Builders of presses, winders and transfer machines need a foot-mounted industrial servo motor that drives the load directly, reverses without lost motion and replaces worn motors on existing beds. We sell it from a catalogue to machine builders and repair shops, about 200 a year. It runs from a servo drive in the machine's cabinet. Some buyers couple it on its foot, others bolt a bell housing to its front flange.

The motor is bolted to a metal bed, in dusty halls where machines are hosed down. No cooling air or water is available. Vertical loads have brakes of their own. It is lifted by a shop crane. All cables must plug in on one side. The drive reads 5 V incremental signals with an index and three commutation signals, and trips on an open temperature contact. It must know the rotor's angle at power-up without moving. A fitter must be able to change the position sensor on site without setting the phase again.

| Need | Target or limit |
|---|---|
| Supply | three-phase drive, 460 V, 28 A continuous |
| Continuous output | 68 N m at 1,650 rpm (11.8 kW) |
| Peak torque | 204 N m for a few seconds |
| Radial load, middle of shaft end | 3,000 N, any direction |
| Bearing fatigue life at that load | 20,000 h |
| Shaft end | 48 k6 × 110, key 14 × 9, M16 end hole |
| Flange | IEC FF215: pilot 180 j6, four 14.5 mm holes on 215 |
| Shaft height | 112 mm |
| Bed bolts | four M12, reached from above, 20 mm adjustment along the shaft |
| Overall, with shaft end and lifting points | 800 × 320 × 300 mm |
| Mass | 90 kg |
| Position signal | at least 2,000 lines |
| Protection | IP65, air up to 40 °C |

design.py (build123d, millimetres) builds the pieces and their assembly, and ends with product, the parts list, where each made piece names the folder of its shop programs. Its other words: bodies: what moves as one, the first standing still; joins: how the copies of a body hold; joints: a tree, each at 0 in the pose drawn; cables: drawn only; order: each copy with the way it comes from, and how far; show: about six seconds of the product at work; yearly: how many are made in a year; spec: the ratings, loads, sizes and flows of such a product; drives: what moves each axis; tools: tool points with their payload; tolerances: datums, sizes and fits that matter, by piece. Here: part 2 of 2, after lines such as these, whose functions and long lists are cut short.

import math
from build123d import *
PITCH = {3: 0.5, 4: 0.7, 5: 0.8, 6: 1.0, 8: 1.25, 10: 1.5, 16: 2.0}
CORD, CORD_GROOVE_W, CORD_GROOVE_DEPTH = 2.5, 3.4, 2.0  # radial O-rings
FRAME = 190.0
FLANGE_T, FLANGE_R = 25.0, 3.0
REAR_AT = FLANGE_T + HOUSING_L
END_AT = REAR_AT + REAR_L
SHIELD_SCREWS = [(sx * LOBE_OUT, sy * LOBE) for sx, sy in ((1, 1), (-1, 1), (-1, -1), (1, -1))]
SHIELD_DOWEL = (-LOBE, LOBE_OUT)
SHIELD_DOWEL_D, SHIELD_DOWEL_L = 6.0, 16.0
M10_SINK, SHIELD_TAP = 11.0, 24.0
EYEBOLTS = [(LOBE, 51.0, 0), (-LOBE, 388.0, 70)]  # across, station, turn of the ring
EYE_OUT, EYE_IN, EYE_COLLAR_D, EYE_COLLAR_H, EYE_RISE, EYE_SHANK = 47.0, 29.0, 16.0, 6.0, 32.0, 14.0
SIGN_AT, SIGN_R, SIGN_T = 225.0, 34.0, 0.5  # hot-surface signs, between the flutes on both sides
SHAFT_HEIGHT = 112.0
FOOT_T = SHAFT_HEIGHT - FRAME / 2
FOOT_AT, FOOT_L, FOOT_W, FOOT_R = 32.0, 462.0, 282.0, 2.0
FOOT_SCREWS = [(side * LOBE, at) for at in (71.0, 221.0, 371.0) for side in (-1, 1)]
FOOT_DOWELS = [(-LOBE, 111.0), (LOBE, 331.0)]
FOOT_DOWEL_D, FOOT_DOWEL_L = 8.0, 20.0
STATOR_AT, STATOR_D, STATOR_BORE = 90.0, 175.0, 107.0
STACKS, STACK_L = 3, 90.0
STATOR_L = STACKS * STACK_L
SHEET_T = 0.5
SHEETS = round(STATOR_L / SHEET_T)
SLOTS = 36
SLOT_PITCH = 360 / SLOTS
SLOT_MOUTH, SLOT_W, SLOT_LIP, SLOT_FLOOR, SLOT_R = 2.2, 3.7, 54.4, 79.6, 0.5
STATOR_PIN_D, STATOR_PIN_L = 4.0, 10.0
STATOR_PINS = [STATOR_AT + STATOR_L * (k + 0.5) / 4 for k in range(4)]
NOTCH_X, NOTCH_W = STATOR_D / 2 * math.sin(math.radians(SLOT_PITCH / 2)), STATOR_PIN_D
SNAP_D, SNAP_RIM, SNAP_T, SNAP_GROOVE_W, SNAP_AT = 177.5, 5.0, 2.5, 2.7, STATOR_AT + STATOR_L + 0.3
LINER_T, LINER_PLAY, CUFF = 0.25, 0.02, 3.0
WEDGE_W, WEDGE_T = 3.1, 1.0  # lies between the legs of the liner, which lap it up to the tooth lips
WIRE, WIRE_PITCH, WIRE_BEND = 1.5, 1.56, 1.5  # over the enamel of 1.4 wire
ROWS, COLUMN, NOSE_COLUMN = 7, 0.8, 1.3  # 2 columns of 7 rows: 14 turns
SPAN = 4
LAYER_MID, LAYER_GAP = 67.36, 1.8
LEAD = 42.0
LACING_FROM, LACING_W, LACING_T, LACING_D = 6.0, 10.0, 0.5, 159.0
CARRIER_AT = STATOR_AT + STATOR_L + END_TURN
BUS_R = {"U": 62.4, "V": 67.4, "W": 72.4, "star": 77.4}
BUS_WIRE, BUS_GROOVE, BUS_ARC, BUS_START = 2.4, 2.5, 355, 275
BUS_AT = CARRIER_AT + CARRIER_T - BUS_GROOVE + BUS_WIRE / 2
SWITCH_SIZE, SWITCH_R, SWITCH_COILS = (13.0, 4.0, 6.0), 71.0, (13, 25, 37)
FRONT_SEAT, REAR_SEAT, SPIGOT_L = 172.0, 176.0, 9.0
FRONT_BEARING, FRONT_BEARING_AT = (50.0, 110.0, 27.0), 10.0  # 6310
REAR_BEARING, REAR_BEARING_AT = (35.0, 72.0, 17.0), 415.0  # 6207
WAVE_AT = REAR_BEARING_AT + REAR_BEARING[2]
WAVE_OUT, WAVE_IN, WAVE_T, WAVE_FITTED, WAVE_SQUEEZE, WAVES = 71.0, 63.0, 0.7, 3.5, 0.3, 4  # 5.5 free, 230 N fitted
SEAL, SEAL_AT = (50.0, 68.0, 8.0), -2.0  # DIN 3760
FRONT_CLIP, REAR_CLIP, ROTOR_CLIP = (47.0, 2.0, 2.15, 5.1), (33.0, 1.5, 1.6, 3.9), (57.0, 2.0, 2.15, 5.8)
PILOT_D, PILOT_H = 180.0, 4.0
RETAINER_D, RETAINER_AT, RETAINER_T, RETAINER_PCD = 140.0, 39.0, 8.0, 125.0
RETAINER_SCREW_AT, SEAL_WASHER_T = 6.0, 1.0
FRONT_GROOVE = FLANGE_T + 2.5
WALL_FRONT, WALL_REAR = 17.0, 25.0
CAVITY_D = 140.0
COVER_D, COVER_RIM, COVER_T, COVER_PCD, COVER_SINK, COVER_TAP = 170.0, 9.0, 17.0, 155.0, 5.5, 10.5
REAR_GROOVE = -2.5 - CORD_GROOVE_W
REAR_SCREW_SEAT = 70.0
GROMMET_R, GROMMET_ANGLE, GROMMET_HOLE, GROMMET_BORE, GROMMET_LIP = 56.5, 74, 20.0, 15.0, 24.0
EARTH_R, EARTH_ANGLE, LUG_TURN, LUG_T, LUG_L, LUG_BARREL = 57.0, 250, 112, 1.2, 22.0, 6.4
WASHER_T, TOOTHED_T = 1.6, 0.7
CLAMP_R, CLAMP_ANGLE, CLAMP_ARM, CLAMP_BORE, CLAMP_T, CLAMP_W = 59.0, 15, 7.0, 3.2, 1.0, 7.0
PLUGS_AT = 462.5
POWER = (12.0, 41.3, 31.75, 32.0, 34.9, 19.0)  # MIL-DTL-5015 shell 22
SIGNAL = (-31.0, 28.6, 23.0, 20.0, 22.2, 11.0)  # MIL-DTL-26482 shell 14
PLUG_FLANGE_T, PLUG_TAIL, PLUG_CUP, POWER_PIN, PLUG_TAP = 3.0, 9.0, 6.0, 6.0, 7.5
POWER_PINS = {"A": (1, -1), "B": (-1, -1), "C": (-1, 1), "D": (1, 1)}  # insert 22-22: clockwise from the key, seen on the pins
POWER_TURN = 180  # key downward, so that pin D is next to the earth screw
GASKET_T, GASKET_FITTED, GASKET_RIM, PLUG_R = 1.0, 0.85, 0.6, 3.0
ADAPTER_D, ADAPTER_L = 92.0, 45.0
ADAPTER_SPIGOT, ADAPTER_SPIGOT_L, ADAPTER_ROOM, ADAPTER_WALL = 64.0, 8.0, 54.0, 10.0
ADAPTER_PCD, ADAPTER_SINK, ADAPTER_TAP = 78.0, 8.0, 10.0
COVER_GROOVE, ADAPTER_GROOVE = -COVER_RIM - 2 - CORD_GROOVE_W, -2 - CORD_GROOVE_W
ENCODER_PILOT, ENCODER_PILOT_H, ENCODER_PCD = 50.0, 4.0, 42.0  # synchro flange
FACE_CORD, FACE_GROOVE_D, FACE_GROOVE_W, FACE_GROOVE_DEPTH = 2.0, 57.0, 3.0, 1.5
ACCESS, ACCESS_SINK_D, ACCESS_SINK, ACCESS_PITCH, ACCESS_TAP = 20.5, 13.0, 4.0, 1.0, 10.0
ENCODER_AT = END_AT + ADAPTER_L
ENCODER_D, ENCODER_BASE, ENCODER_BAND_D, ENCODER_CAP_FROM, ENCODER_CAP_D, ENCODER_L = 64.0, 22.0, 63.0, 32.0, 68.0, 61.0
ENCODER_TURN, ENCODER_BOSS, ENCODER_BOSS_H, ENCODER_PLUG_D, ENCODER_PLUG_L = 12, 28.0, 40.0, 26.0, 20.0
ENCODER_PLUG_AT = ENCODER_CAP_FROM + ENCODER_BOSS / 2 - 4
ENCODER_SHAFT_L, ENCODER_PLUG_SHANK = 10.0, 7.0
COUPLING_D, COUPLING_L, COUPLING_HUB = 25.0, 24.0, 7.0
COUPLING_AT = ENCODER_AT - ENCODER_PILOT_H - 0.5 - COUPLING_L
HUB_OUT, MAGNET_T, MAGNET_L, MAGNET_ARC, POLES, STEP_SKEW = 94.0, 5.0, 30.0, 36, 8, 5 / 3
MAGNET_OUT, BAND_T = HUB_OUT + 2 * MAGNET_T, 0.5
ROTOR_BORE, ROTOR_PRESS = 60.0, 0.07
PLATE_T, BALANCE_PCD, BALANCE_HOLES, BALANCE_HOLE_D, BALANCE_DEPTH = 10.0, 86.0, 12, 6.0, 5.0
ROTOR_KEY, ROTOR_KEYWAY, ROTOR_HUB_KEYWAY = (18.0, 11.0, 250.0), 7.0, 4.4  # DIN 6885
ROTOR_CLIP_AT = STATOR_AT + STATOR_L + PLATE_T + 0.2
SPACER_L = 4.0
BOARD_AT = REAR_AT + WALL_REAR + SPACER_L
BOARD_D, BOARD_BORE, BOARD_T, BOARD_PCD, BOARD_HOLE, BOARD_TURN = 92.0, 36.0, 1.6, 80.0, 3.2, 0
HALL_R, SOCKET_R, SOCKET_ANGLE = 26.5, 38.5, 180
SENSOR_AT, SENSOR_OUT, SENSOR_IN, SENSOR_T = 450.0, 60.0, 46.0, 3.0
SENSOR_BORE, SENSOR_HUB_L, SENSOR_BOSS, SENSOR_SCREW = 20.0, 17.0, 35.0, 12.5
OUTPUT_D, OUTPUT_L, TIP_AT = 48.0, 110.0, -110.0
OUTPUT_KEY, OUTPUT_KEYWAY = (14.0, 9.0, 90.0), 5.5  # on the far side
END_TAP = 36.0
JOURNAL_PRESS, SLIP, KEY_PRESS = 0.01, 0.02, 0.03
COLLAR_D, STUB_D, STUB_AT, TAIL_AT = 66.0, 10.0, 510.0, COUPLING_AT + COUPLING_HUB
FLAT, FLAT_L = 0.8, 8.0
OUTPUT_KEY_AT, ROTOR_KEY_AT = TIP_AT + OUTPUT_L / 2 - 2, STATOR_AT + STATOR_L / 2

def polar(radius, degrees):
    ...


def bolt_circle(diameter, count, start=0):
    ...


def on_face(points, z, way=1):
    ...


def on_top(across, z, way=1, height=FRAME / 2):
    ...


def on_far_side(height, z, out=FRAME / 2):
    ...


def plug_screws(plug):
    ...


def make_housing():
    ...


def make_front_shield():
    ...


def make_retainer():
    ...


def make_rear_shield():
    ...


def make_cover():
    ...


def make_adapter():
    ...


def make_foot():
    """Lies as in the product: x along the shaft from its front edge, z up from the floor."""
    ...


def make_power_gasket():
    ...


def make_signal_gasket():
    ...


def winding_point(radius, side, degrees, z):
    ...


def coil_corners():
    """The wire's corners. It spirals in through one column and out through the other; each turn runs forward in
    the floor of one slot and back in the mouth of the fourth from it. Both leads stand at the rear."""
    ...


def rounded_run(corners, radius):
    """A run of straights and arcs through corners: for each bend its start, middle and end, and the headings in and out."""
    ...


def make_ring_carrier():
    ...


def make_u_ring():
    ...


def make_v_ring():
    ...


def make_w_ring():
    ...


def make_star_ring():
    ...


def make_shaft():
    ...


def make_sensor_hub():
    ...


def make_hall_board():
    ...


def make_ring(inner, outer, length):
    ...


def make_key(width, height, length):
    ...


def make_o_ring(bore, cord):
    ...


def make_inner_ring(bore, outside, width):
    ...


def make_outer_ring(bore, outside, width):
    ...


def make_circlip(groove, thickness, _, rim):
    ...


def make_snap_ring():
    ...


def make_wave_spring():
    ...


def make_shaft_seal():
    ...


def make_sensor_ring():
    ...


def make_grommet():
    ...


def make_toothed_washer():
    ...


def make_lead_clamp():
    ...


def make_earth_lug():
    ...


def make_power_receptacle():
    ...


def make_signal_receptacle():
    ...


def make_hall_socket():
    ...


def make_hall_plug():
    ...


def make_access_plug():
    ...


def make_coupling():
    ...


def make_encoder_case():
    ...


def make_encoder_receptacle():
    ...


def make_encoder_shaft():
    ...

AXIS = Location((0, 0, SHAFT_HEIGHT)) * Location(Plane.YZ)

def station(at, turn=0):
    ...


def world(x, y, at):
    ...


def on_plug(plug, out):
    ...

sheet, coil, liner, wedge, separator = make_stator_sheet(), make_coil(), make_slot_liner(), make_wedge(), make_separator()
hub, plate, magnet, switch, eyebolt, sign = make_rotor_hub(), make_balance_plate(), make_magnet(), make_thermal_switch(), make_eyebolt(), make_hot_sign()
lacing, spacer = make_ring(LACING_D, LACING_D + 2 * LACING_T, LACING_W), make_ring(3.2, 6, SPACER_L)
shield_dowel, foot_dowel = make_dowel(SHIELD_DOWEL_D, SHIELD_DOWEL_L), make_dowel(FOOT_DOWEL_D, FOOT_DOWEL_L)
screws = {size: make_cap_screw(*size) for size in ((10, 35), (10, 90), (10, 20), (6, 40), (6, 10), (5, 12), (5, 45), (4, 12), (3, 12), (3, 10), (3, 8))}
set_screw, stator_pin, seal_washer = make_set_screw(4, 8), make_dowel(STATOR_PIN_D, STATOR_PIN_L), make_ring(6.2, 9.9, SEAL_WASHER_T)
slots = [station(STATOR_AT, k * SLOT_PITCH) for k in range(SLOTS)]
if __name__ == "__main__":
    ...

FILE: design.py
    magnets = [station(STATOR_AT + stack * STACK_L + row * MAGNET_L, pole * 360 / POLES + (stack - 1) * STEP_SKEW - MAGNET_ARC / 2)
               for stack in range(STACKS) for row in range(round(STACK_L / MAGNET_L)) for pole in range(POLES)]
    encoder = station(ENCODER_AT, ENCODER_TURN)
    earth = station(REAR_AT + WALL_REAR, EARTH_ANGLE) * Pos(EARTH_R, 0, 0) * Rot(0, 0, LUG_TURN)
    clamp = station(REAR_AT + WALL_REAR, CLAMP_ANGLE) * Pos(CLAMP_R - CLAMP_ARM, 0, 0)
    socket = station(BOARD_AT + BOARD_T, SOCKET_ANGLE) * Pos(SOCKET_R, 0, 0)
    board_posts = bolt_circle(BOARD_PCD, 3, BOARD_TURN)
    assembly = Compound(children=[
        station(FLANGE_T) * make_housing(),  # Housing-1
        station(0) * make_front_shield(),  # Front shield-1
        station(REAR_AT) * make_rear_shield(),  # Rear shield-1
        station(END_AT) * make_cover(),  # Rear cover-1
        station(END_AT) * make_adapter(),  # Encoder adapter-1
        Location((FOOT_AT, 0, 0)) * make_foot(),  # Foot-1
        *[AXIS * on_top(x, at) * Rot(0, 0, turn) * eyebolt for x, at, turn in EYEBOLTS],  # Eyebolt
        *[AXIS * Rot(0, 0, turn) * on_far_side(0, SIGN_AT) * Rot(0, 0, turn) * sign for turn in (0, 180)],  # Hot surface sign
        *[station(STATOR_AT + k * SHEET_T) * sheet for k in range(SHEETS)],  # Stator sheet
        *[place * liner for place in slots],  # Slot liner
        *[place * Pos(LAYER_MID, 0, 0) * separator for place in slots],  # Layer separator
        *[place * coil for place in slots],  # Coil
        *[place * Pos(SLOT_LIP + WEDGE_T / 2 + LINER_PLAY, 0, 0) * wedge for place in slots],  # Slot wedge
        *[station(at) * lacing for at in (STATOR_AT - LACING_FROM - LACING_W, STATOR_AT + STATOR_L + LACING_FROM)],  # End turn band
        *[station(CARRIER_AT, k * SLOT_PITCH) * Pos(SWITCH_R, NOSE_COLUMN + WIRE / 2, 0) * switch for k in SWITCH_COILS],  # Thermal switch
        station(CARRIER_AT) * make_ring_carrier(),  # Ring carrier-1
        station(BUS_AT, BUS_START) * make_u_ring(),  # U ring-1
        station(BUS_AT, BUS_START) * make_v_ring(),  # V ring-1
        station(BUS_AT, BUS_START) * make_w_ring(),  # W ring-1
        station(BUS_AT, BUS_START) * make_star_ring(),  # Star ring-1
        station(SNAP_AT) * make_snap_ring(),  # Stator snap ring-1
        *[AXIS * on_top(NOTCH_X, at, -1, FRAME / 2 - STATOR_PIN_L) * stator_pin for at in STATOR_PINS],  # Stator pin
        station(0) * make_shaft(),  # Shaft-1
        AXIS * on_far_side(0, OUTPUT_KEY_AT, OUTPUT_D / 2 - OUTPUT_KEYWAY) * make_key(*OUTPUT_KEY),  # Output key-1
        AXIS * on_far_side(0, ROTOR_KEY_AT, ROTOR_BORE / 2 - ROTOR_KEYWAY) * make_key(*ROTOR_KEY),  # Rotor key-1
        *[station(STATOR_AT + k * STACK_L) * hub for k in range(STACKS)],  # Rotor hub
        station(STATOR_AT) * Rot(180, 0, 0) * plate,  # Balance plate-1
        station(STATOR_AT + STATOR_L) * plate,  # Balance plate-2
        *[place * magnet for place in magnets],  # Magnet
        station(STATOR_AT - PLATE_T / 2) * make_ring(MAGNET_OUT, MAGNET_OUT + 2 * BAND_T, STATOR_L + PLATE_T),  # Rotor band-1
        station(FRONT_BEARING_AT) * make_inner_ring(*FRONT_BEARING),  # Front bearing inner-1
        station(FRONT_BEARING_AT) * make_outer_ring(*FRONT_BEARING),  # Front bearing outer-1
        station(REAR_BEARING_AT) * make_inner_ring(*REAR_BEARING),  # Rear bearing inner-1
        station(REAR_BEARING_AT) * make_outer_ring(*REAR_BEARING),  # Rear bearing outer-1
        station(FRONT_BEARING_AT - FRONT_CLIP[1]) * make_circlip(*FRONT_CLIP),  # Front circlip-1
        station(WAVE_AT) * make_circlip(*REAR_CLIP),  # Rear circlip-1
        station(ROTOR_CLIP_AT) * make_circlip(*ROTOR_CLIP),  # Rotor circlip-1
        station(RETAINER_AT) * make_retainer(),  # Bearing retainer-1
        station(WAVE_AT - WAVE_SQUEEZE / 2) * make_wave_spring(),  # Wave spring-1
        station(SEAL_AT) * make_shaft_seal(),  # Shaft seal-1
        station(FRONT_GROOVE + CORD_GROOVE_W / 2) * make_o_ring(FRONT_SEAT - 2 * CORD_GROOVE_DEPTH, CORD),  # Front O-ring-1
        station(REAR_AT + REAR_GROOVE + CORD_GROOVE_W / 2) * make_o_ring(REAR_SEAT - 2 * CORD_GROOVE_DEPTH, CORD),  # Rear O-ring-1
        station(END_AT + COVER_GROOVE + CORD_GROOVE_W / 2) * make_o_ring(CAVITY_D - 2 * CORD_GROOVE_DEPTH, CORD),  # Cover O-ring-1
        station(END_AT + ADAPTER_GROOVE + CORD_GROOVE_W / 2) * make_o_ring(ADAPTER_SPIGOT - 2 * CORD_GROOVE_DEPTH, CORD),  # Adapter O-ring-1
        station(ENCODER_AT - FACE_GROOVE_DEPTH / 2) * make_o_ring(FACE_GROOVE_D - FACE_CORD, FACE_CORD),  # Encoder O-ring-1
        *[station(at - SHIELD_DOWEL_L / 2) * Pos(*SHIELD_DOWEL) * shield_dowel for at in (FLANGE_T, REAR_AT)],  # Shield dowel
        *[Location((at, y, FOOT_T - FOOT_DOWEL_L / 2)) * foot_dowel for y, at in FOOT_DOWELS],  # Foot dowel
        *[AXIS * place * screws[10, 35] for place in on_face(SHIELD_SCREWS, M10_SINK, -1)],  # Front screw
        *[AXIS * place * screws[10, 90] for place in on_face(SHIELD_SCREWS, REAR_AT + REAR_SCREW_SEAT)],  # Rear screw
        *[AXIS * on_top(y, at, -1, SHAFT_HEIGHT - M10_SINK) * screws[10, 20] for y, at in FOOT_SCREWS],  # Foot screw
        *[AXIS * place * seal_washer for place in on_face(bolt_circle(RETAINER_PCD, 4, 45), RETAINER_SCREW_AT)],  # Sealing washer
        *[AXIS * place * screws[6, 40] for place in on_face(bolt_circle(RETAINER_PCD, 4, 45), RETAINER_SCREW_AT, -1)],  # Retainer screw
        *[AXIS * place * screws[5, 12] for place in on_face(bolt_circle(COVER_PCD, 4, 45), END_AT - COVER_SINK)],  # Cover screw
        *[AXIS * place * screws[5, 45] for place in on_face(bolt_circle(ADAPTER_PCD, 4, 45), ENCODER_AT - ADAPTER_SINK)],  # Adapter screw
        *[AXIS * place * screws[4, 12] for place in on_face(bolt_circle(ENCODER_PCD, 4, ENCODER_TURN), ENCODER_AT - ADAPTER_WALL, -1)],  # Encoder screw
        station(REAR_AT + WALL_FRONT) * Pos(*polar(GROMMET_R, GROMMET_ANGLE)) * make_grommet(),  # Grommet-1
        earth * make_earth_lug(),  # Earth lug-1
        earth * Pos(0, 0, LUG_T) * make_ring(6.4, 12, WASHER_T),  # Earth washer-1
        earth * Pos(0, 0, LUG_T + WASHER_T) * make_toothed_washer(),  # Earth lock washer-1
        earth * Pos(0, 0, LUG_T + WASHER_T + TOOTHED_T) * screws[6, 10],  # Earth screw-1
        clamp * make_lead_clamp(),  # Lead clamp-1
        clamp * Pos(0, 0, 2 * CLAMP_T) * screws[3, 8],  # Clamp screw-1
        *[station(BOARD_AT - SPACER_L) * Pos(*post) * spacer for post in board_posts],  # Board spacer
        station(BOARD_AT) * make_hall_board(),  # Hall board-1
        *[station(BOARD_AT + BOARD_T) * Pos(*post) * screws[3, 12] for post in board_posts],  # Board screw
        socket * make_hall_socket(),  # Hall socket-1
        socket * Pos(0, 0, 1.5) * make_hall_plug(),  # Hall plug-1
        station(SENSOR_AT) * make_sensor_hub(),  # Sensor hub-1
        station(SENSOR_AT) * make_sensor_ring(),  # Sensor ring-1
        AXIS * on_far_side(0, SENSOR_AT + SENSOR_SCREW, SENSOR_BORE / 2 - FLAT + 8) * set_screw,  # Set screw-1
        on_plug(POWER, GASKET_FITTED - GASKET_T) * make_power_gasket(),  # Power gasket-1
        on_plug(POWER, GASKET_FITTED) * Rot(0, 0, POWER_TURN) * make_power_receptacle(),  # Power receptacle-1
        on_plug(SIGNAL, GASKET_FITTED - GASKET_T) * make_signal_gasket(),  # Signal gasket-1
        on_plug(SIGNAL, GASKET_FITTED) * make_signal_receptacle(),  # Signal receptacle-1
        *[on_plug(plug, GASKET_FITTED + PLUG_FLANGE_T) * Pos(*hole) * screws[3, 10] for plug in (POWER, SIGNAL) for hole in plug_screws(plug)],  # Receptacle screw
        station(COUPLING_AT, 90) * make_coupling(),  # Coupling-1
        *[station(COUPLING_AT, 90) * on_far_side(0, z, STUB_D / 2 - FLAT + 8) * set_screw for z in (COUPLING_HUB / 2, COUPLING_L - COUPLING_HUB / 2)],  # Set screw
        AXIS * on_top(0, END_AT + ACCESS, height=ADAPTER_D / 2 - ACCESS_SINK) * make_access_plug(),  # Access plug-1
        encoder * make_encoder_case(),  # Encoder case-1
        encoder * Pos(0, 0, ENCODER_BASE) * make_ring(ENCODER_BAND_D - 4, ENCODER_BAND_D, ENCODER_CAP_FROM - ENCODER_BASE),  # Encoder seal-1
        encoder * on_far_side(0, ENCODER_PLUG_AT, ENCODER_BOSS_H) * make_encoder_receptacle(),  # Encoder receptacle-1
        station(ENCODER_AT, 90) * make_encoder_shaft(),  # Encoder shaft-1
    ])


# ================================================================ wiring
def cable(diameter, finish, corners):
    """A lead through corners (x, y, station), bent no tighter than three diameters."""
    corners = [Vector(*corner) for corner in corners]
    stops = [(corners[0], corners[1] - corners[0])]
    for start, middle, end, heading, onward in rounded_run(corners, 3.2 * diameter):
        stops += [(start, heading), (end, onward)]
    stops.append((corners[-1], corners[-1] - corners[-2]))
    return {"d": diameter, "finish": finish,
            "through": [["frame", [round(v, 2) for v in world(*p)], [round(v, 3) for v in (way.Z / way.length, way.X / way.length, way.Y / way.length)]] for p, way in stops]}


def arch(start, end, height):
    return cable(WIRE, "copper", [start, (*start[:2], LEAD_AT + height), (*end[:2], LEAD_AT + height), end])


def coil_lead(number, which):
    tip = COIL_TIPS[which].rotate(Axis.Z, number * SLOT_PITCH)
    return tip.X, tip.Y, LEAD_AT


def on_ring(name, degrees):
    return (*polar(BUS_R[name], degrees), BUS_AT + BUS_WIRE / 2)


def winding_links():
    """Twelve paths, four to a phase: ring, two neighbouring coils, one coil reversed under the next pole, star ring.
    The links are the coils' own ends, sleeved, and brazed to each other and to the rings."""
    links = []
    for path, first in enumerate(range(0, SLOTS, 3)):
        second, reversed_coil = first + 1, first + 5
        links += [arch(coil_lead(first, "start"), on_ring("UVW"[path % 3], first * SLOT_PITCH - 7), 5.5),
                  arch(coil_lead(first, "finish"), coil_lead(second, "start"), 5.5),
                  arch(coil_lead(second, "finish"), coil_lead(reversed_coil, "finish"), 9 + 3 * (path % 2)),
                  arch(coil_lead(reversed_coil, "start"), on_ring("star", reversed_coil * SLOT_PITCH - 8), 5.5)]
    return links


def through_grommet(dx, dy, start, end):
    x, y = polar(GROMMET_R, GROMMET_ANGLE)
    return [(x + dx, y + dy, start), (x + dx, y + dy, end)]


def switch_terminal(number, side):
    """The lead's root on a thermal switch, and its way past the carrier's rim to the top of the links."""
    root_at = CARRIER_AT - SWITCH_SIZE[2] / 2
    corners = [winding_point(r, NOSE_COLUMN + WIRE / 2 + SWITCH_SIZE[1] / 2 + side, number * SLOT_PITCH, at)
               for r, at in ((SWITCH_R + SWITCH_SIZE[0] / 2, root_at), (THERMAL_R, root_at), (THERMAL_R, LOOP_AT))]
    return [tuple(corner) for corner in corners]


def round_winding(start, end):
    steps = round(abs(end - start) / 20)
    return [(*polar(LOOP_R, start + (end - start) * k / steps), LOOP_AT) for k in range(steps + 1)]


def thermal_loop():
    """Switch to switch, laced on top of the links, where the snap ring passes outside it.
    Both ends pass the grommet, and follow the wall through the clamp, far from the rotor."""
    runs = [switch_terminal(a, 1) + round_winding(a * SLOT_PITCH + 15, b * SLOT_PITCH - 9) + switch_terminal(b, -1)[::-1] for a, b in zip(SWITCH_COILS, SWITCH_COILS[1:])]
    floor = REAR_AT + WALL_REAR
    for number, side, end, (dx, dy), pin in ((SWITCH_COILS[0], -1, GROMMET_ANGLE - 4, (5.9, -0.3), 0), (SWITCH_COILS[-1], 1, GROMMET_ANGLE + 336, (5.6, -1.7), 30)):
        rise = polar(LOOP_R, end + 5 * side)
        clamped = [tuple(winding_point(CLAMP_R - 0.8 * side, along, CLAMP_ANGLE, floor + CLAMP_T + CLAMP_BORE / 2)) for along in (16, -12)]
        pin_y, pin_at = SIGNAL[0] + polar(6.6, pin)[0], PLUGS_AT + polar(6.6, pin)[1]
        runs.append(switch_terminal(number, side) + round_winding(number * SLOT_PITCH + 3 + 12 * side, end) + [(*rise, LOOP_AT + 6)]
                    + through_grommet(dx, dy, WALL_AT - 7, floor + 6) + clamped + [(50 - side, pin_y, pin_at), (CUP_END, pin_y, pin_at)])
    return [cable(1.2, "white plastic", run) for run in runs]


def power_cup(pin):
    """The height and station of a lettered pin's solder cup."""
    cup = POWER_PIN * Vector(*POWER_PINS[pin]).rotate(Axis.Z, POWER_TURN)
    return POWER[0] + cup.X, PLUGS_AT + cup.Y


def phase_lead(name, degrees, dx, dy, top, bow, pin, bend, finish):
    """From its ring to its cup, with a bow under the cover that lets the receptacle be drawn out for soldering."""
    root = on_ring(name, degrees)
    y, at = power_cup(pin)
    return cable(5, finish, [root, (*root[:2], root[2] + 9), *through_grommet(dx, dy, WALL_AT - 7, top), bow, (bend, y, at), (CUP_END, y, at)])


LEAD_AT, WALL_AT = STATOR_AT + STATOR_L + LEAD, REAR_AT + WALL_FRONT
THERMAL_R, LOOP_R, LOOP_AT = 81.5, 79.0, LEAD_AT + 7.5
COIL_TIPS = {"start": coil_corners()[0], "finish": coil_corners()[-1]}
CUP_END = FRAME / 2 + GASKET_FITTED - PLUG_TAIL - PLUG_CUP
LUG_END = Vector(EARTH_R, 0, REAR_AT + WALL_REAR + LUG_BARREL / 2 + 0.2).rotate(Axis.Z, EARTH_ANGLE) + Vector(*polar(LUG_L, EARTH_ANGLE + LUG_TURN))
SOCKET_XY = polar(SOCKET_R, SOCKET_ANGLE)

# Power: 3 x 460 V, 28 A (84 A for seconds) from the drive, on pins A, B, C of the power receptacle, by 6 mm2 leads to the U, V and W rings.
# Earth: pin D, by a 6 mm2 lead to its own screw in the rear shield.
# Hall board: 5 V, 20 mA from the drive; 5 V, ground and three open-drain outputs in one five-core lead to the signal receptacle.
# Thermal loop: three normally closed switches in series, 24 V from the drive's trip input, on two pins of the signal receptacle.
# Encoder: 5 V, 100 mA, with A, B and index, by a short lead to its own receptacle.
# All leads are insulated for 600 V and 180 C. The drive, with its fuses, current limit and stop circuit, is in the machine's cabinet.
cables = [
    phase_lead("U", 76, -3.6, 1.6, 489, (45, 28, 464), "A", 65, "red plastic"),
    phase_lead("V", 71, 2.0, 3.6, 497, (52, 43, 466), "B", 56, "black plastic"),
    phase_lead("W", 60, -0.5, -3.8, 464, (33, 24, 488), "C", 47, "blue plastic"),
    cable(5, "#7fae2c plastic", [tuple(LUG_END), tuple(LUG_END + Vector(*polar(8, EARTH_ANGLE + LUG_TURN))), (34, -42, PLUGS_AT - POWER_PIN),
                                 (46, *power_cup("D")), (CUP_END, *power_cup("D"))]),
    cable(4, "grey plastic", [(*SOCKET_XY, BOARD_AT + BOARD_T + 9.5), (*SOCKET_XY, PLUGS_AT + 11), (-24, -42, PLUGS_AT + 11), (18, -42, PLUGS_AT + 8),
                              (48, SIGNAL[0], PLUGS_AT), (CUP_END, SIGNAL[0], PLUGS_AT)]),
    cable(3, "grey plastic", [(*polar(ENCODER_BOSS_H - depth, ENCODER_TURN), ENCODER_AT + ENCODER_PLUG_AT) for depth in (ENCODER_PLUG_SHANK + 3, -3)]),
    *thermal_loop(),
    *winding_links(),
]


# ================================================================ product
def copies(name, count):
    return [f"{name}-{k + 1}" for k in range(count)]


def put(what, way=None, travel=30):
    step = {"put": what if isinstance(what, list) else [what]}
    return {**step, "from": way, "travel": travel} if way else step


def in_place(what, how):
    return {"put": [what], "in_place": how}


def made(folder, material, finish, **more):
    return {"folder": folder, "material": material, "finish": finish, **more}


def bought(name, material, finish, grams, **more):
    return {"bought": name, "material": material, "finish": finish, "grams": grams, **more}


def thread(size, start, end, male=False, pitch=None):
    return {"male": male, "d": size, "pitch": pitch or PITCH[size], "from": list(start), "to": list(end)}


FRONT, REAR, ABOVE, BELOW, FAR = [-1, 0, 0], [1, 0, 0], [0, 0, 1], [0, 0, -1], [0, 1, 0]
BLACK = "#17181a paint"
ENCODER = "incremental shaft encoder, 2500 lines, 5 V, rated 110 C, synchro flange 50, shaft 10 in two ball bearings, radial connector seat M16x1.5"
MAGNETS = POLES * round(STATOR_L / MAGNET_L)
sheets, magnet_copies = copies("Stator sheet", SHEETS), copies("Magnet", MAGNETS)
bus_rings = ["U ring-1", "V ring-1", "W ring-1", "Star ring-1"]
encoder_parts = ["Encoder case-1", "Encoder seal-1", "Encoder shaft-1"]

product = {
    "name": "Foot-mounted brushless servo motor, 190 mm frame, 460 V 28 A",
    "yearly": 200,
    "pieces": {
        "Housing": made("housing", "aluminium 6063-T6", BLACK),
        "Front shield": made("front_shield", "aluminium 6061-T6", BLACK),
        "Rear shield": made("rear_shield", "aluminium 6061-T6", BLACK),
        "Rear cover": made("rear_cover", "aluminium 6061-T6", BLACK),
        "Encoder adapter": made("adapter", "aluminium 6061-T6", "aluminium"),
        "Foot": made("foot", "aluminium 6061-T6", BLACK),
        "Bearing retainer": made("retainer", "steel C45", "blackened steel"),
        "Stator sheet": made("stator_sheet", "electrical steel M400-50A", "steel"),  # the strip comes insulated with bonding varnish
        "Slot liner": made("slot_liner", "card", "#efe6c8 plastic", flexible=True),
        "Layer separator": made("separator", "phenolic laminate", "#8a5a2b plastic"),
        "Slot wedge": made("wedge", "phenolic laminate", "#8a5a2b plastic"),
        "Ring carrier": made("ring_carrier", "phenolic laminate", "#8a5a2b plastic"),
        "U ring": made("u_ring", "copper", "copper"),
        "V ring": made("v_ring", "copper", "copper"),
        "W ring": made("w_ring", "copper", "copper"),
        "Star ring": made("star_ring", "copper", "copper"),
        "Shaft": made("shaft", "alloy steel 42CrMo4", "steel", threads=[thread(16, (0, 0, TIP_AT), (0, 0, TIP_AT + END_TAP))]),
        "Rotor hub": made("rotor_hub", "structural steel S355", "steel"),
        "Balance plate": made("balance_plate", "stainless steel 303", "stainless steel"),
        "Sensor hub": made("sensor_hub", "aluminium 6061-T6", "aluminium"),
        "Hall board": made("hall_board", "FR4", "green plastic"),
        "Power gasket": made("power_gasket", "rubber NBR", "black rubber"),
        "Signal gasket": made("signal_gasket", "rubber NBR", "black rubber"),
        # Only the wire is bought: the maker winds each coil on a former and lays it in
        "Coil": bought("enamelled copper winding wire 1.4, grade 2, class H, 10.1 m", "copper", "copper", 141, flexible=True),
        "Magnet": bought("NdFeB arc magnet N45UH, R52 x R47 x 36 deg x 30, north or south outward", "steel", "nickel", 35),
        "Rotor band": bought("resin glass banding tape, wound to 0.5", "fabric", "#b9bfa8 plastic", 85, flexible=True),
        "End turn band": bought("woven glass tape 10 x 0.5", "fabric", "#efe6c8 plastic", 4, flexible=True),
        "Thermal switch": bought("bimetal thermal cut-out, normally closed, 140 C, 250 V 2.5 A, insulated", "PBT-GF30", "white plastic", 2),
        "Front bearing inner": bought("ball bearing 6310-2RS C3, polyurea motor grease", "bearing steel 100Cr6", "steel", 320),
        "Front bearing outer": bought("ball bearing 6310-2RS C3, polyurea motor grease", "bearing steel 100Cr6", "steel", 760),
        "Rear bearing inner": bought("ball bearing 6207-2RS C3, polyurea motor grease", "bearing steel 100Cr6", "steel", 85),
        "Rear bearing outer": bought("ball bearing 6207-2RS C3, polyurea motor grease", "bearing steel 100Cr6", "steel", 205),
        "Front circlip": bought("circlip DIN 471 50x2", "spring steel", "blackened steel", 10, flexible=True),
        "Rear circlip": bought("circlip DIN 471 35x1.5", "spring steel", "blackened steel", 4, flexible=True),
        "Rotor circlip": bought("circlip DIN 471 60x2", "spring steel", "blackened steel", 13, flexible=True),
        "Stator snap ring": bought("snap ring for a bore of 175, section 5 x 2.5", "spring steel", "blackened steel", 51, flexible=True),
        "Wave spring": bought("wave washer for bearing preload, 71 x 63 x 0.7, 5.5 free", "spring steel", "blackened steel", 5, flexible=True),
        "Shaft seal": bought("rotary shaft seal DIN 3760 A 50x68x8 FKM", "rubber FKM", "#5a3326 rubber", 24),
        "Front O-ring": {"bought": "ORING 168x2.5", "material": "rubber FKM"},
        "Rear O-ring": {"bought": "ORING 172x2.5", "material": "rubber FKM"},
        "Cover O-ring": {"bought": "ORING 136x2.5", "material": "rubber FKM"},
        "Adapter O-ring": {"bought": "ORING 60x2.5", "material": "rubber FKM"},
        "Encoder O-ring": {"bought": "ORING 55x2", "material": "rubber FKM"},
        "Output key": bought("parallel key DIN 6885 A 14x9x90", "steel C45", "steel", 86),
        "Rotor key": bought("parallel key DIN 6885 A 18x11x250", "steel C45", "steel", 382),
        "Eyebolt": bought("forged shoulder eyebolt M10", "steel", "black paint", 78, threads=[thread(10, (0, 0, 0), (0, 0, -EYE_SHANK), True)]),
        "Hot surface sign": bought("self-adhesive warning sign, hot surface, printed aluminium, rated 150 C", "aluminium", "#f5c400 paint", 2),
        "Shield dowel": {"bought": "ISO2338 6x16"},
        "Foot dowel": {"bought": "ISO2338 8x20"},
        "Stator pin": {"bought": "ISO2338 4x10"},
        # Every screw but the earth screw goes in with medium thread locker, which is not listed as a join
        "Front screw": {"bought": "ISO4762 M10x35"},
        "Rear screw": {"bought": "ISO4762 M10x90"},
        "Foot screw": {"bought": "ISO4762 M10x20"},
        "Retainer screw": {"bought": "ISO4762 M6x40"},
        "Cover screw": {"bought": "ISO4762 M5x12"},
        "Adapter screw": {"bought": "ISO4762 M5x45"},
        "Encoder screw": {"bought": "ISO4762 M4x12"},
        "Board screw": {"bought": "ISO4762 M3x12"},
        "Receptacle screw": {"bought": "ISO4762 M3x10"},
        "Earth screw": {"bought": "ISO4762 M6x10"},
        "Clamp screw": {"bought": "ISO4762 M3x8"},
        "Sealing washer": bought("copper sealing ring DIN 7603 A 6x10x1", "copper", "copper", 0.4),
        "Lead clamp": bought("P-clip for a bundle of 3.2, screw M3", "PA6", "white plastic", 0.3),
        "Earth washer": {"bought": "ISO7089 M6"},
        "Earth lock washer": bought("toothed lock washer DIN 6797 A 6.4", "spring steel", "zinc steel", 0.3),
        "Set screw": {"bought": "ISO4026 M4x8"},
        "Earth lug": bought("crimp ring terminal M6, 6 mm2", "copper", "tin", 3),
        "Grommet": bought("rubber grommet 15 x 20 x 8", "silicone", "black rubber", 3),
        "Board spacer": bought("brass spacer 3.2 x 6 x 4", "brass C360", "brass", 0.7),
        "Hall socket": bought("header Molex Mini-SPOX 5267-05A, 5 ways, 3 A, rated 105 C", "PA6", "white plastic", 0.6),
        "Hall plug": bought("keyed plug Molex Mini-SPOX 5264-05, 5 ways, 3 A, rated 105 C", "PA6", "white plastic", 0.5),
        "Sensor ring": bought("ferrite ring magnet 60 x 46 x 3, eight poles on its marked face, south at the flat in its bore", "steel", "dark grey plastic", 17),
        "Power receptacle": bought("supply inlet, connector MS3102E22-22P, 4 pins, 46 A 500 V", "aluminium", "#4b4a2e paint", 55),
        "Signal receptacle": bought("signal and 5 V supply inlet, connector PT02E14-19P, 19 pins, 7.5 A", "aluminium", "#4b4a2e paint", 20),
        "Coupling": bought("bellows coupling 25 x 24, bores 10 and 10", "stainless steel 304", "stainless steel", 28,
                           threads=[thread(4, (COUPLING_D / 2, 0, z), (STUB_D / 2, 0, z)) for z in (COUPLING_HUB / 2, COUPLING_L - COUPLING_HUB / 2)]),
        "Access plug": bought("screw plug DIN 908 M8x1 with sealant", "steel", "zinc steel", 5, threads=[thread(8, (0, 0, 0), (0, 0, -8), True, ACCESS_PITCH)]),
        "Encoder case": bought(ENCODER, "aluminium", "aluminium", 330,
                               threads=[thread(16, (ENCODER_BOSS_H, 0, ENCODER_PLUG_AT), (ENCODER_BOSS_H - ENCODER_PLUG_SHANK - 3, 0, ENCODER_PLUG_AT), pitch=1.5),
                                        *[thread(4, (x, y, -ENCODER_PILOT_H), (x, y, 8 - ENCODER_PILOT_H)) for x, y in bolt_circle(ENCODER_PCD, 4)]]),
        "Encoder seal": bought(ENCODER, "rubber NBR", "#3a4048 rubber", 5),
        "Encoder receptacle": bought("signal and 5 V supply inlet, round connector, 10 pins, 5 A, shank M16x1.5", "aluminium", "#4b4a2e paint", 25,
                                     threads=[thread(16, (0, 0, 0), (0, 0, -ENCODER_PLUG_SHANK), True, 1.5)]),
        "Encoder shaft": bought(ENCODER, "stainless steel 303", "stainless steel", 30),
    },
    "bodies": {
        "frame": ["Housing-1"],
        "rotor": ["Shaft-1", "Output key-1", "Rotor key-1", *copies("Rotor hub", STACKS), *copies("Balance plate", 2), *magnet_copies, "Rotor band-1",
                  "Front bearing inner-1", "Rear bearing inner-1", "Front circlip-1", "Rear circlip-1", "Rotor circlip-1", "Sensor hub-1", "Sensor ring-1",
                  "Coupling-1", *copies("Set screw", 3), "Encoder shaft-1"],
    },
    "joins": [
        # The sheets are baked together by their varnish.
        *[[a, b, "glue"] for a, b in zip(sheets, sheets[1:])],
        # The seat is wetted with one-part epoxy and cured with stack and housing at 135 C. The film fills the hot gap and is no join of its own
        *[[sheets[k], "Housing-1", "press"] for k in (0, SHEETS // 2, -1)],
        # Impregnating varnish bonds all that lies in the slots and on the end turns; each piece names one neighbour or a few
        *[[f"{name}-{k + 1}", other, "glue"] for k in range(SLOTS)
          for name, other in (("Slot liner", sheets[0]), ("Slot wedge", f"Slot liner-{k + 1}"), ("Layer separator", f"Slot liner-{k + 1}"), ("Coil", f"Slot liner-{(k + SPAN // 2) % SLOTS + 1}"))],
        *[[band_copy, "Coil-1", "tie"] for band_copy in copies("End turn band", 2)],
        *[["Ring carrier-1", f"Coil-{k + 1}", "glue"] for k in range(0, SLOTS, 9)],
        *[[switch_copy, "Ring carrier-1", "glue"] for switch_copy in copies("Thermal switch", 3)],
        *[[ring_copy, "Ring carrier-1", "glue"] for ring_copy in bus_rings],
        *[[pressed, "Shaft-1", "press"] for pressed in (*copies("Rotor hub", STACKS), *copies("Balance plate", 2), "Front bearing inner-1", "Rear bearing inner-1", "Output key-1", "Rotor key-1")],
        *[[magnet_copy, f"Rotor hub-{k * STACKS // MAGNETS + 1}", "glue"] for k, magnet_copy in enumerate(magnet_copies)],
        # The band's resin also cures onto every magnet
        *[["Rotor band-1", plate_copy, "tie"] for plate_copy in copies("Balance plate", 2)],
        ["Sensor ring-1", "Sensor hub-1", "glue"],
        ["Shaft seal-1", "Front shield-1", "press"],
        *[[dowel_copy, "Housing-1", "press"] for dowel_copy in copies("Shield dowel", 2) + copies("Foot dowel", 2)],
        # The stator pins are also sealed in with retaining compound, and the foot covers them
        *[[pin_copy, "Housing-1", "press"] for pin_copy in copies("Stator pin", len(STATOR_PINS))],
        ["Hall socket-1", "Hall board-1", "solder"],
        ["Hall plug-1", "Hall socket-1", "press"],  # its friction lock
        *[[sign_copy, "Housing-1", "glue"] for sign_copy in copies("Hot surface sign", 2)],
    ],
    "joints": [{"name": "shaft", "type": "hinge", "on": "frame", "moves": "rotor", "at": world(0, 0, 0), "axis": [1, 0, 0]}],
    # 42 turns a phase and 7.2 mWb a pole, with the magnets at 100 C, give 2.42 N m/A: 68 N m at 28 A, and 11.8 kW at 1,650 rpm.
    "drives": [{"joint": "shaft", "by": ["Coil-1", "Magnet-1"], "rated": 68, "peak": 204, "speed": 1650 * 6, "brake": False}],
    "tools": [{"on": "Shaft-1", "at": world(0, 0, TIP_AT + OUTPUT_L / 2), "payload_kg": 300}],  # no payload, but the estimated radial load on the shaft end
    # ISO 286 bands, on the sizes as drawn: journals k5, shaft end k6, turned pilot j6
    "tolerances": {
        "Shaft": {"features": [
            *[{"at": [0, (bore + JOURNAL_PRESS) / 2, at + width / 2], "size": [-0.008, 0.003]}
              for (bore, _, width), at in ((FRONT_BEARING, FRONT_BEARING_AT), (REAR_BEARING, REAR_BEARING_AT))],
            {"at": [0, (OUTPUT_D + JOURNAL_PRESS) / 2, OUTPUT_KEY_AT], "size": [-0.008, 0.008]}]},
        "Front shield": {"features": [{"at": [0, PILOT_D / 2, -PILOT_H / 2], "size": [-0.011, 0.014]}]},
    },
    "cables": cables,
    "order": [
        {"group": "stator", "steps": [
            put(sheets[0]), *[put(sheet_copy, REAR, 5) for sheet_copy in sheets[1:]],
            put(copies("Slot liner", SLOTS), REAR, 280), put(copies("Layer separator", SLOTS), REAR, 280),
            # The first four coils' upper sides stay lifted until the last lower sides are in; phase paper between the end turns is left out
            *[in_place(coil_copy, "wound") for coil_copy in copies("Coil", SLOTS)],
            put(copies("Slot wedge", SLOTS), FRONT, 320),
            put(copies("Thermal switch", 3), REAR), put("Ring carrier-1", REAR), put(bus_rings, REAR),
            in_place("End turn band-1", "wound"), in_place("End turn band-2", "wound")]},
        {"group": "rotor", "steps": [
            put("Shaft-1"), put("Balance plate-1", REAR, 450), put("Rotor key-1", FAR),
            *[put(hub_copy, REAR, 450) for hub_copy in copies("Rotor hub", STACKS)],
            *[put(magnet_copies[k:k + POLES], REAR, 280) for k in range(0, MAGNETS, POLES)],
            put("Balance plate-2", REAR, 170), put("Rotor circlip-1", REAR, 160), in_place("Rotor band-1", "wound"),
            put(["Rear bearing inner-1", "Rear bearing outer-1"], REAR, 115), put("Rear circlip-1", REAR, 100)]},
        {"group": "front end", "steps": [
            put("@rotor"), put("Bearing retainer-1", FRONT, 170),
            put(["Front bearing inner-1", "Front bearing outer-1"], FRONT, 160), put("Front circlip-1", FRONT, 130),
            put("Front shield-1", FRONT, 160), put(copies("Sealing washer", 4), FRONT), put(copies("Retainer screw", 4), FRONT, 55),
            put("Front O-ring-1", REAR, 500)]},
        {"group": "rear end", "steps": [
            put("Rear shield-1"), put("Grommet-1", REAR, 80), put("Wave spring-1", FRONT), put("Rear O-ring-1", FRONT)]},
        {"group": "sensor", "steps": [put("Sensor hub-1"), put("Sensor ring-1", FRONT)]},
        {"group": "board", "steps": [put("Hall board-1"), put("Hall socket-1", REAR)]},
        {"group": "cover", "steps": [put("Rear cover-1"), put("Cover O-ring-1", FRONT)]},
        {"group": "encoder", "steps": [
            put(encoder_parts), put("Encoder receptacle-1", [0, *polar(1, ENCODER_TURN)]), put("Coupling-1", FRONT), put("Set screw-3", ABOVE)]},

        {"group": "feedback", "steps": [
            put("Encoder adapter-1"), put("Adapter O-ring-1", FRONT), put("Encoder O-ring-1", REAR), put("@encoder", REAR, 40),
            put(copies("Encoder screw", 4), FRONT, 60)]},
        put("Housing-1"), put("@stator", REAR, 380), put(copies("Stator pin", len(STATOR_PINS)), BELOW), put("Stator snap ring-1", REAR, 70),
        put("Shield dowel-1", FRONT), put("Shield dowel-2", REAR),
        put("@front end", FRONT, 510), put(copies("Front screw", 4), FRONT, 55),
        put("@rear end", REAR, 120), put(copies("Rear screw", 4), REAR, 110),
        put(copies("Board spacer", 3), REAR, 90), put("@board", REAR, 90), put(copies("Board screw", 3), REAR, 90),
        put("@sensor", REAR, 80), put("Set screw-1", FAR, 90),
        put(["Power gasket-1", "Signal gasket-1"], FAR), put(["Power receptacle-1", "Signal receptacle-1"], FAR), put(copies("Receptacle screw", 8), FAR),
        put("Earth lug-1", REAR, 70), put("Earth washer-1", REAR, 70), put("Earth lock washer-1", REAR, 70), put("Earth screw-1", REAR, 70),
        put("Lead clamp-1", REAR, 70), put("Clamp screw-1", REAR, 70),
        put("Hall plug-1", REAR, 60),
        put("@cover", REAR, 50), put(copies("Cover screw", 4), REAR),
        put("@feedback", REAR, 40), put(copies("Adapter screw", 4), REAR, 120), put("Set screw-2", ABOVE, 50), put("Access plug-1", ABOVE),
        put("Shaft seal-1", FRONT, 125), put("Output key-1", FAR), put(copies("Eyebolt", 2), ABOVE),
        put("Hot surface sign-1", FAR), put("Hot surface sign-2", [0, -1, 0]),
        put(copies("Foot dowel", 2), BELOW), put("Foot-1", BELOW), put(copies("Foot screw", 6), BELOW),
    ],
    "show": [{"move": {"shaft": 180}, "seconds": 1}, {"move": {"shaft": 90}, "seconds": 0.8},
             {"move": {"shaft": 1170}, "seconds": 2.5, "steady": True}, {"move": {"shaft": 720}, "seconds": 1.7}],
    "spec": {
        "grams": 78000,
        "volts": 460, "watts": 11800, "ip": 65,
        "mates": [["Front shield-1", "PCD 215"], ["Shaft-1", "M16"]],
        "loads": [{"joint": "shaft", "newton_metres": 204},
                  {"on": "Shaft-1", "newtons": 3000, "way": BELOW, "at": world(0, 0, TIP_AT + OUTPUT_L / 2)}],
    },
}
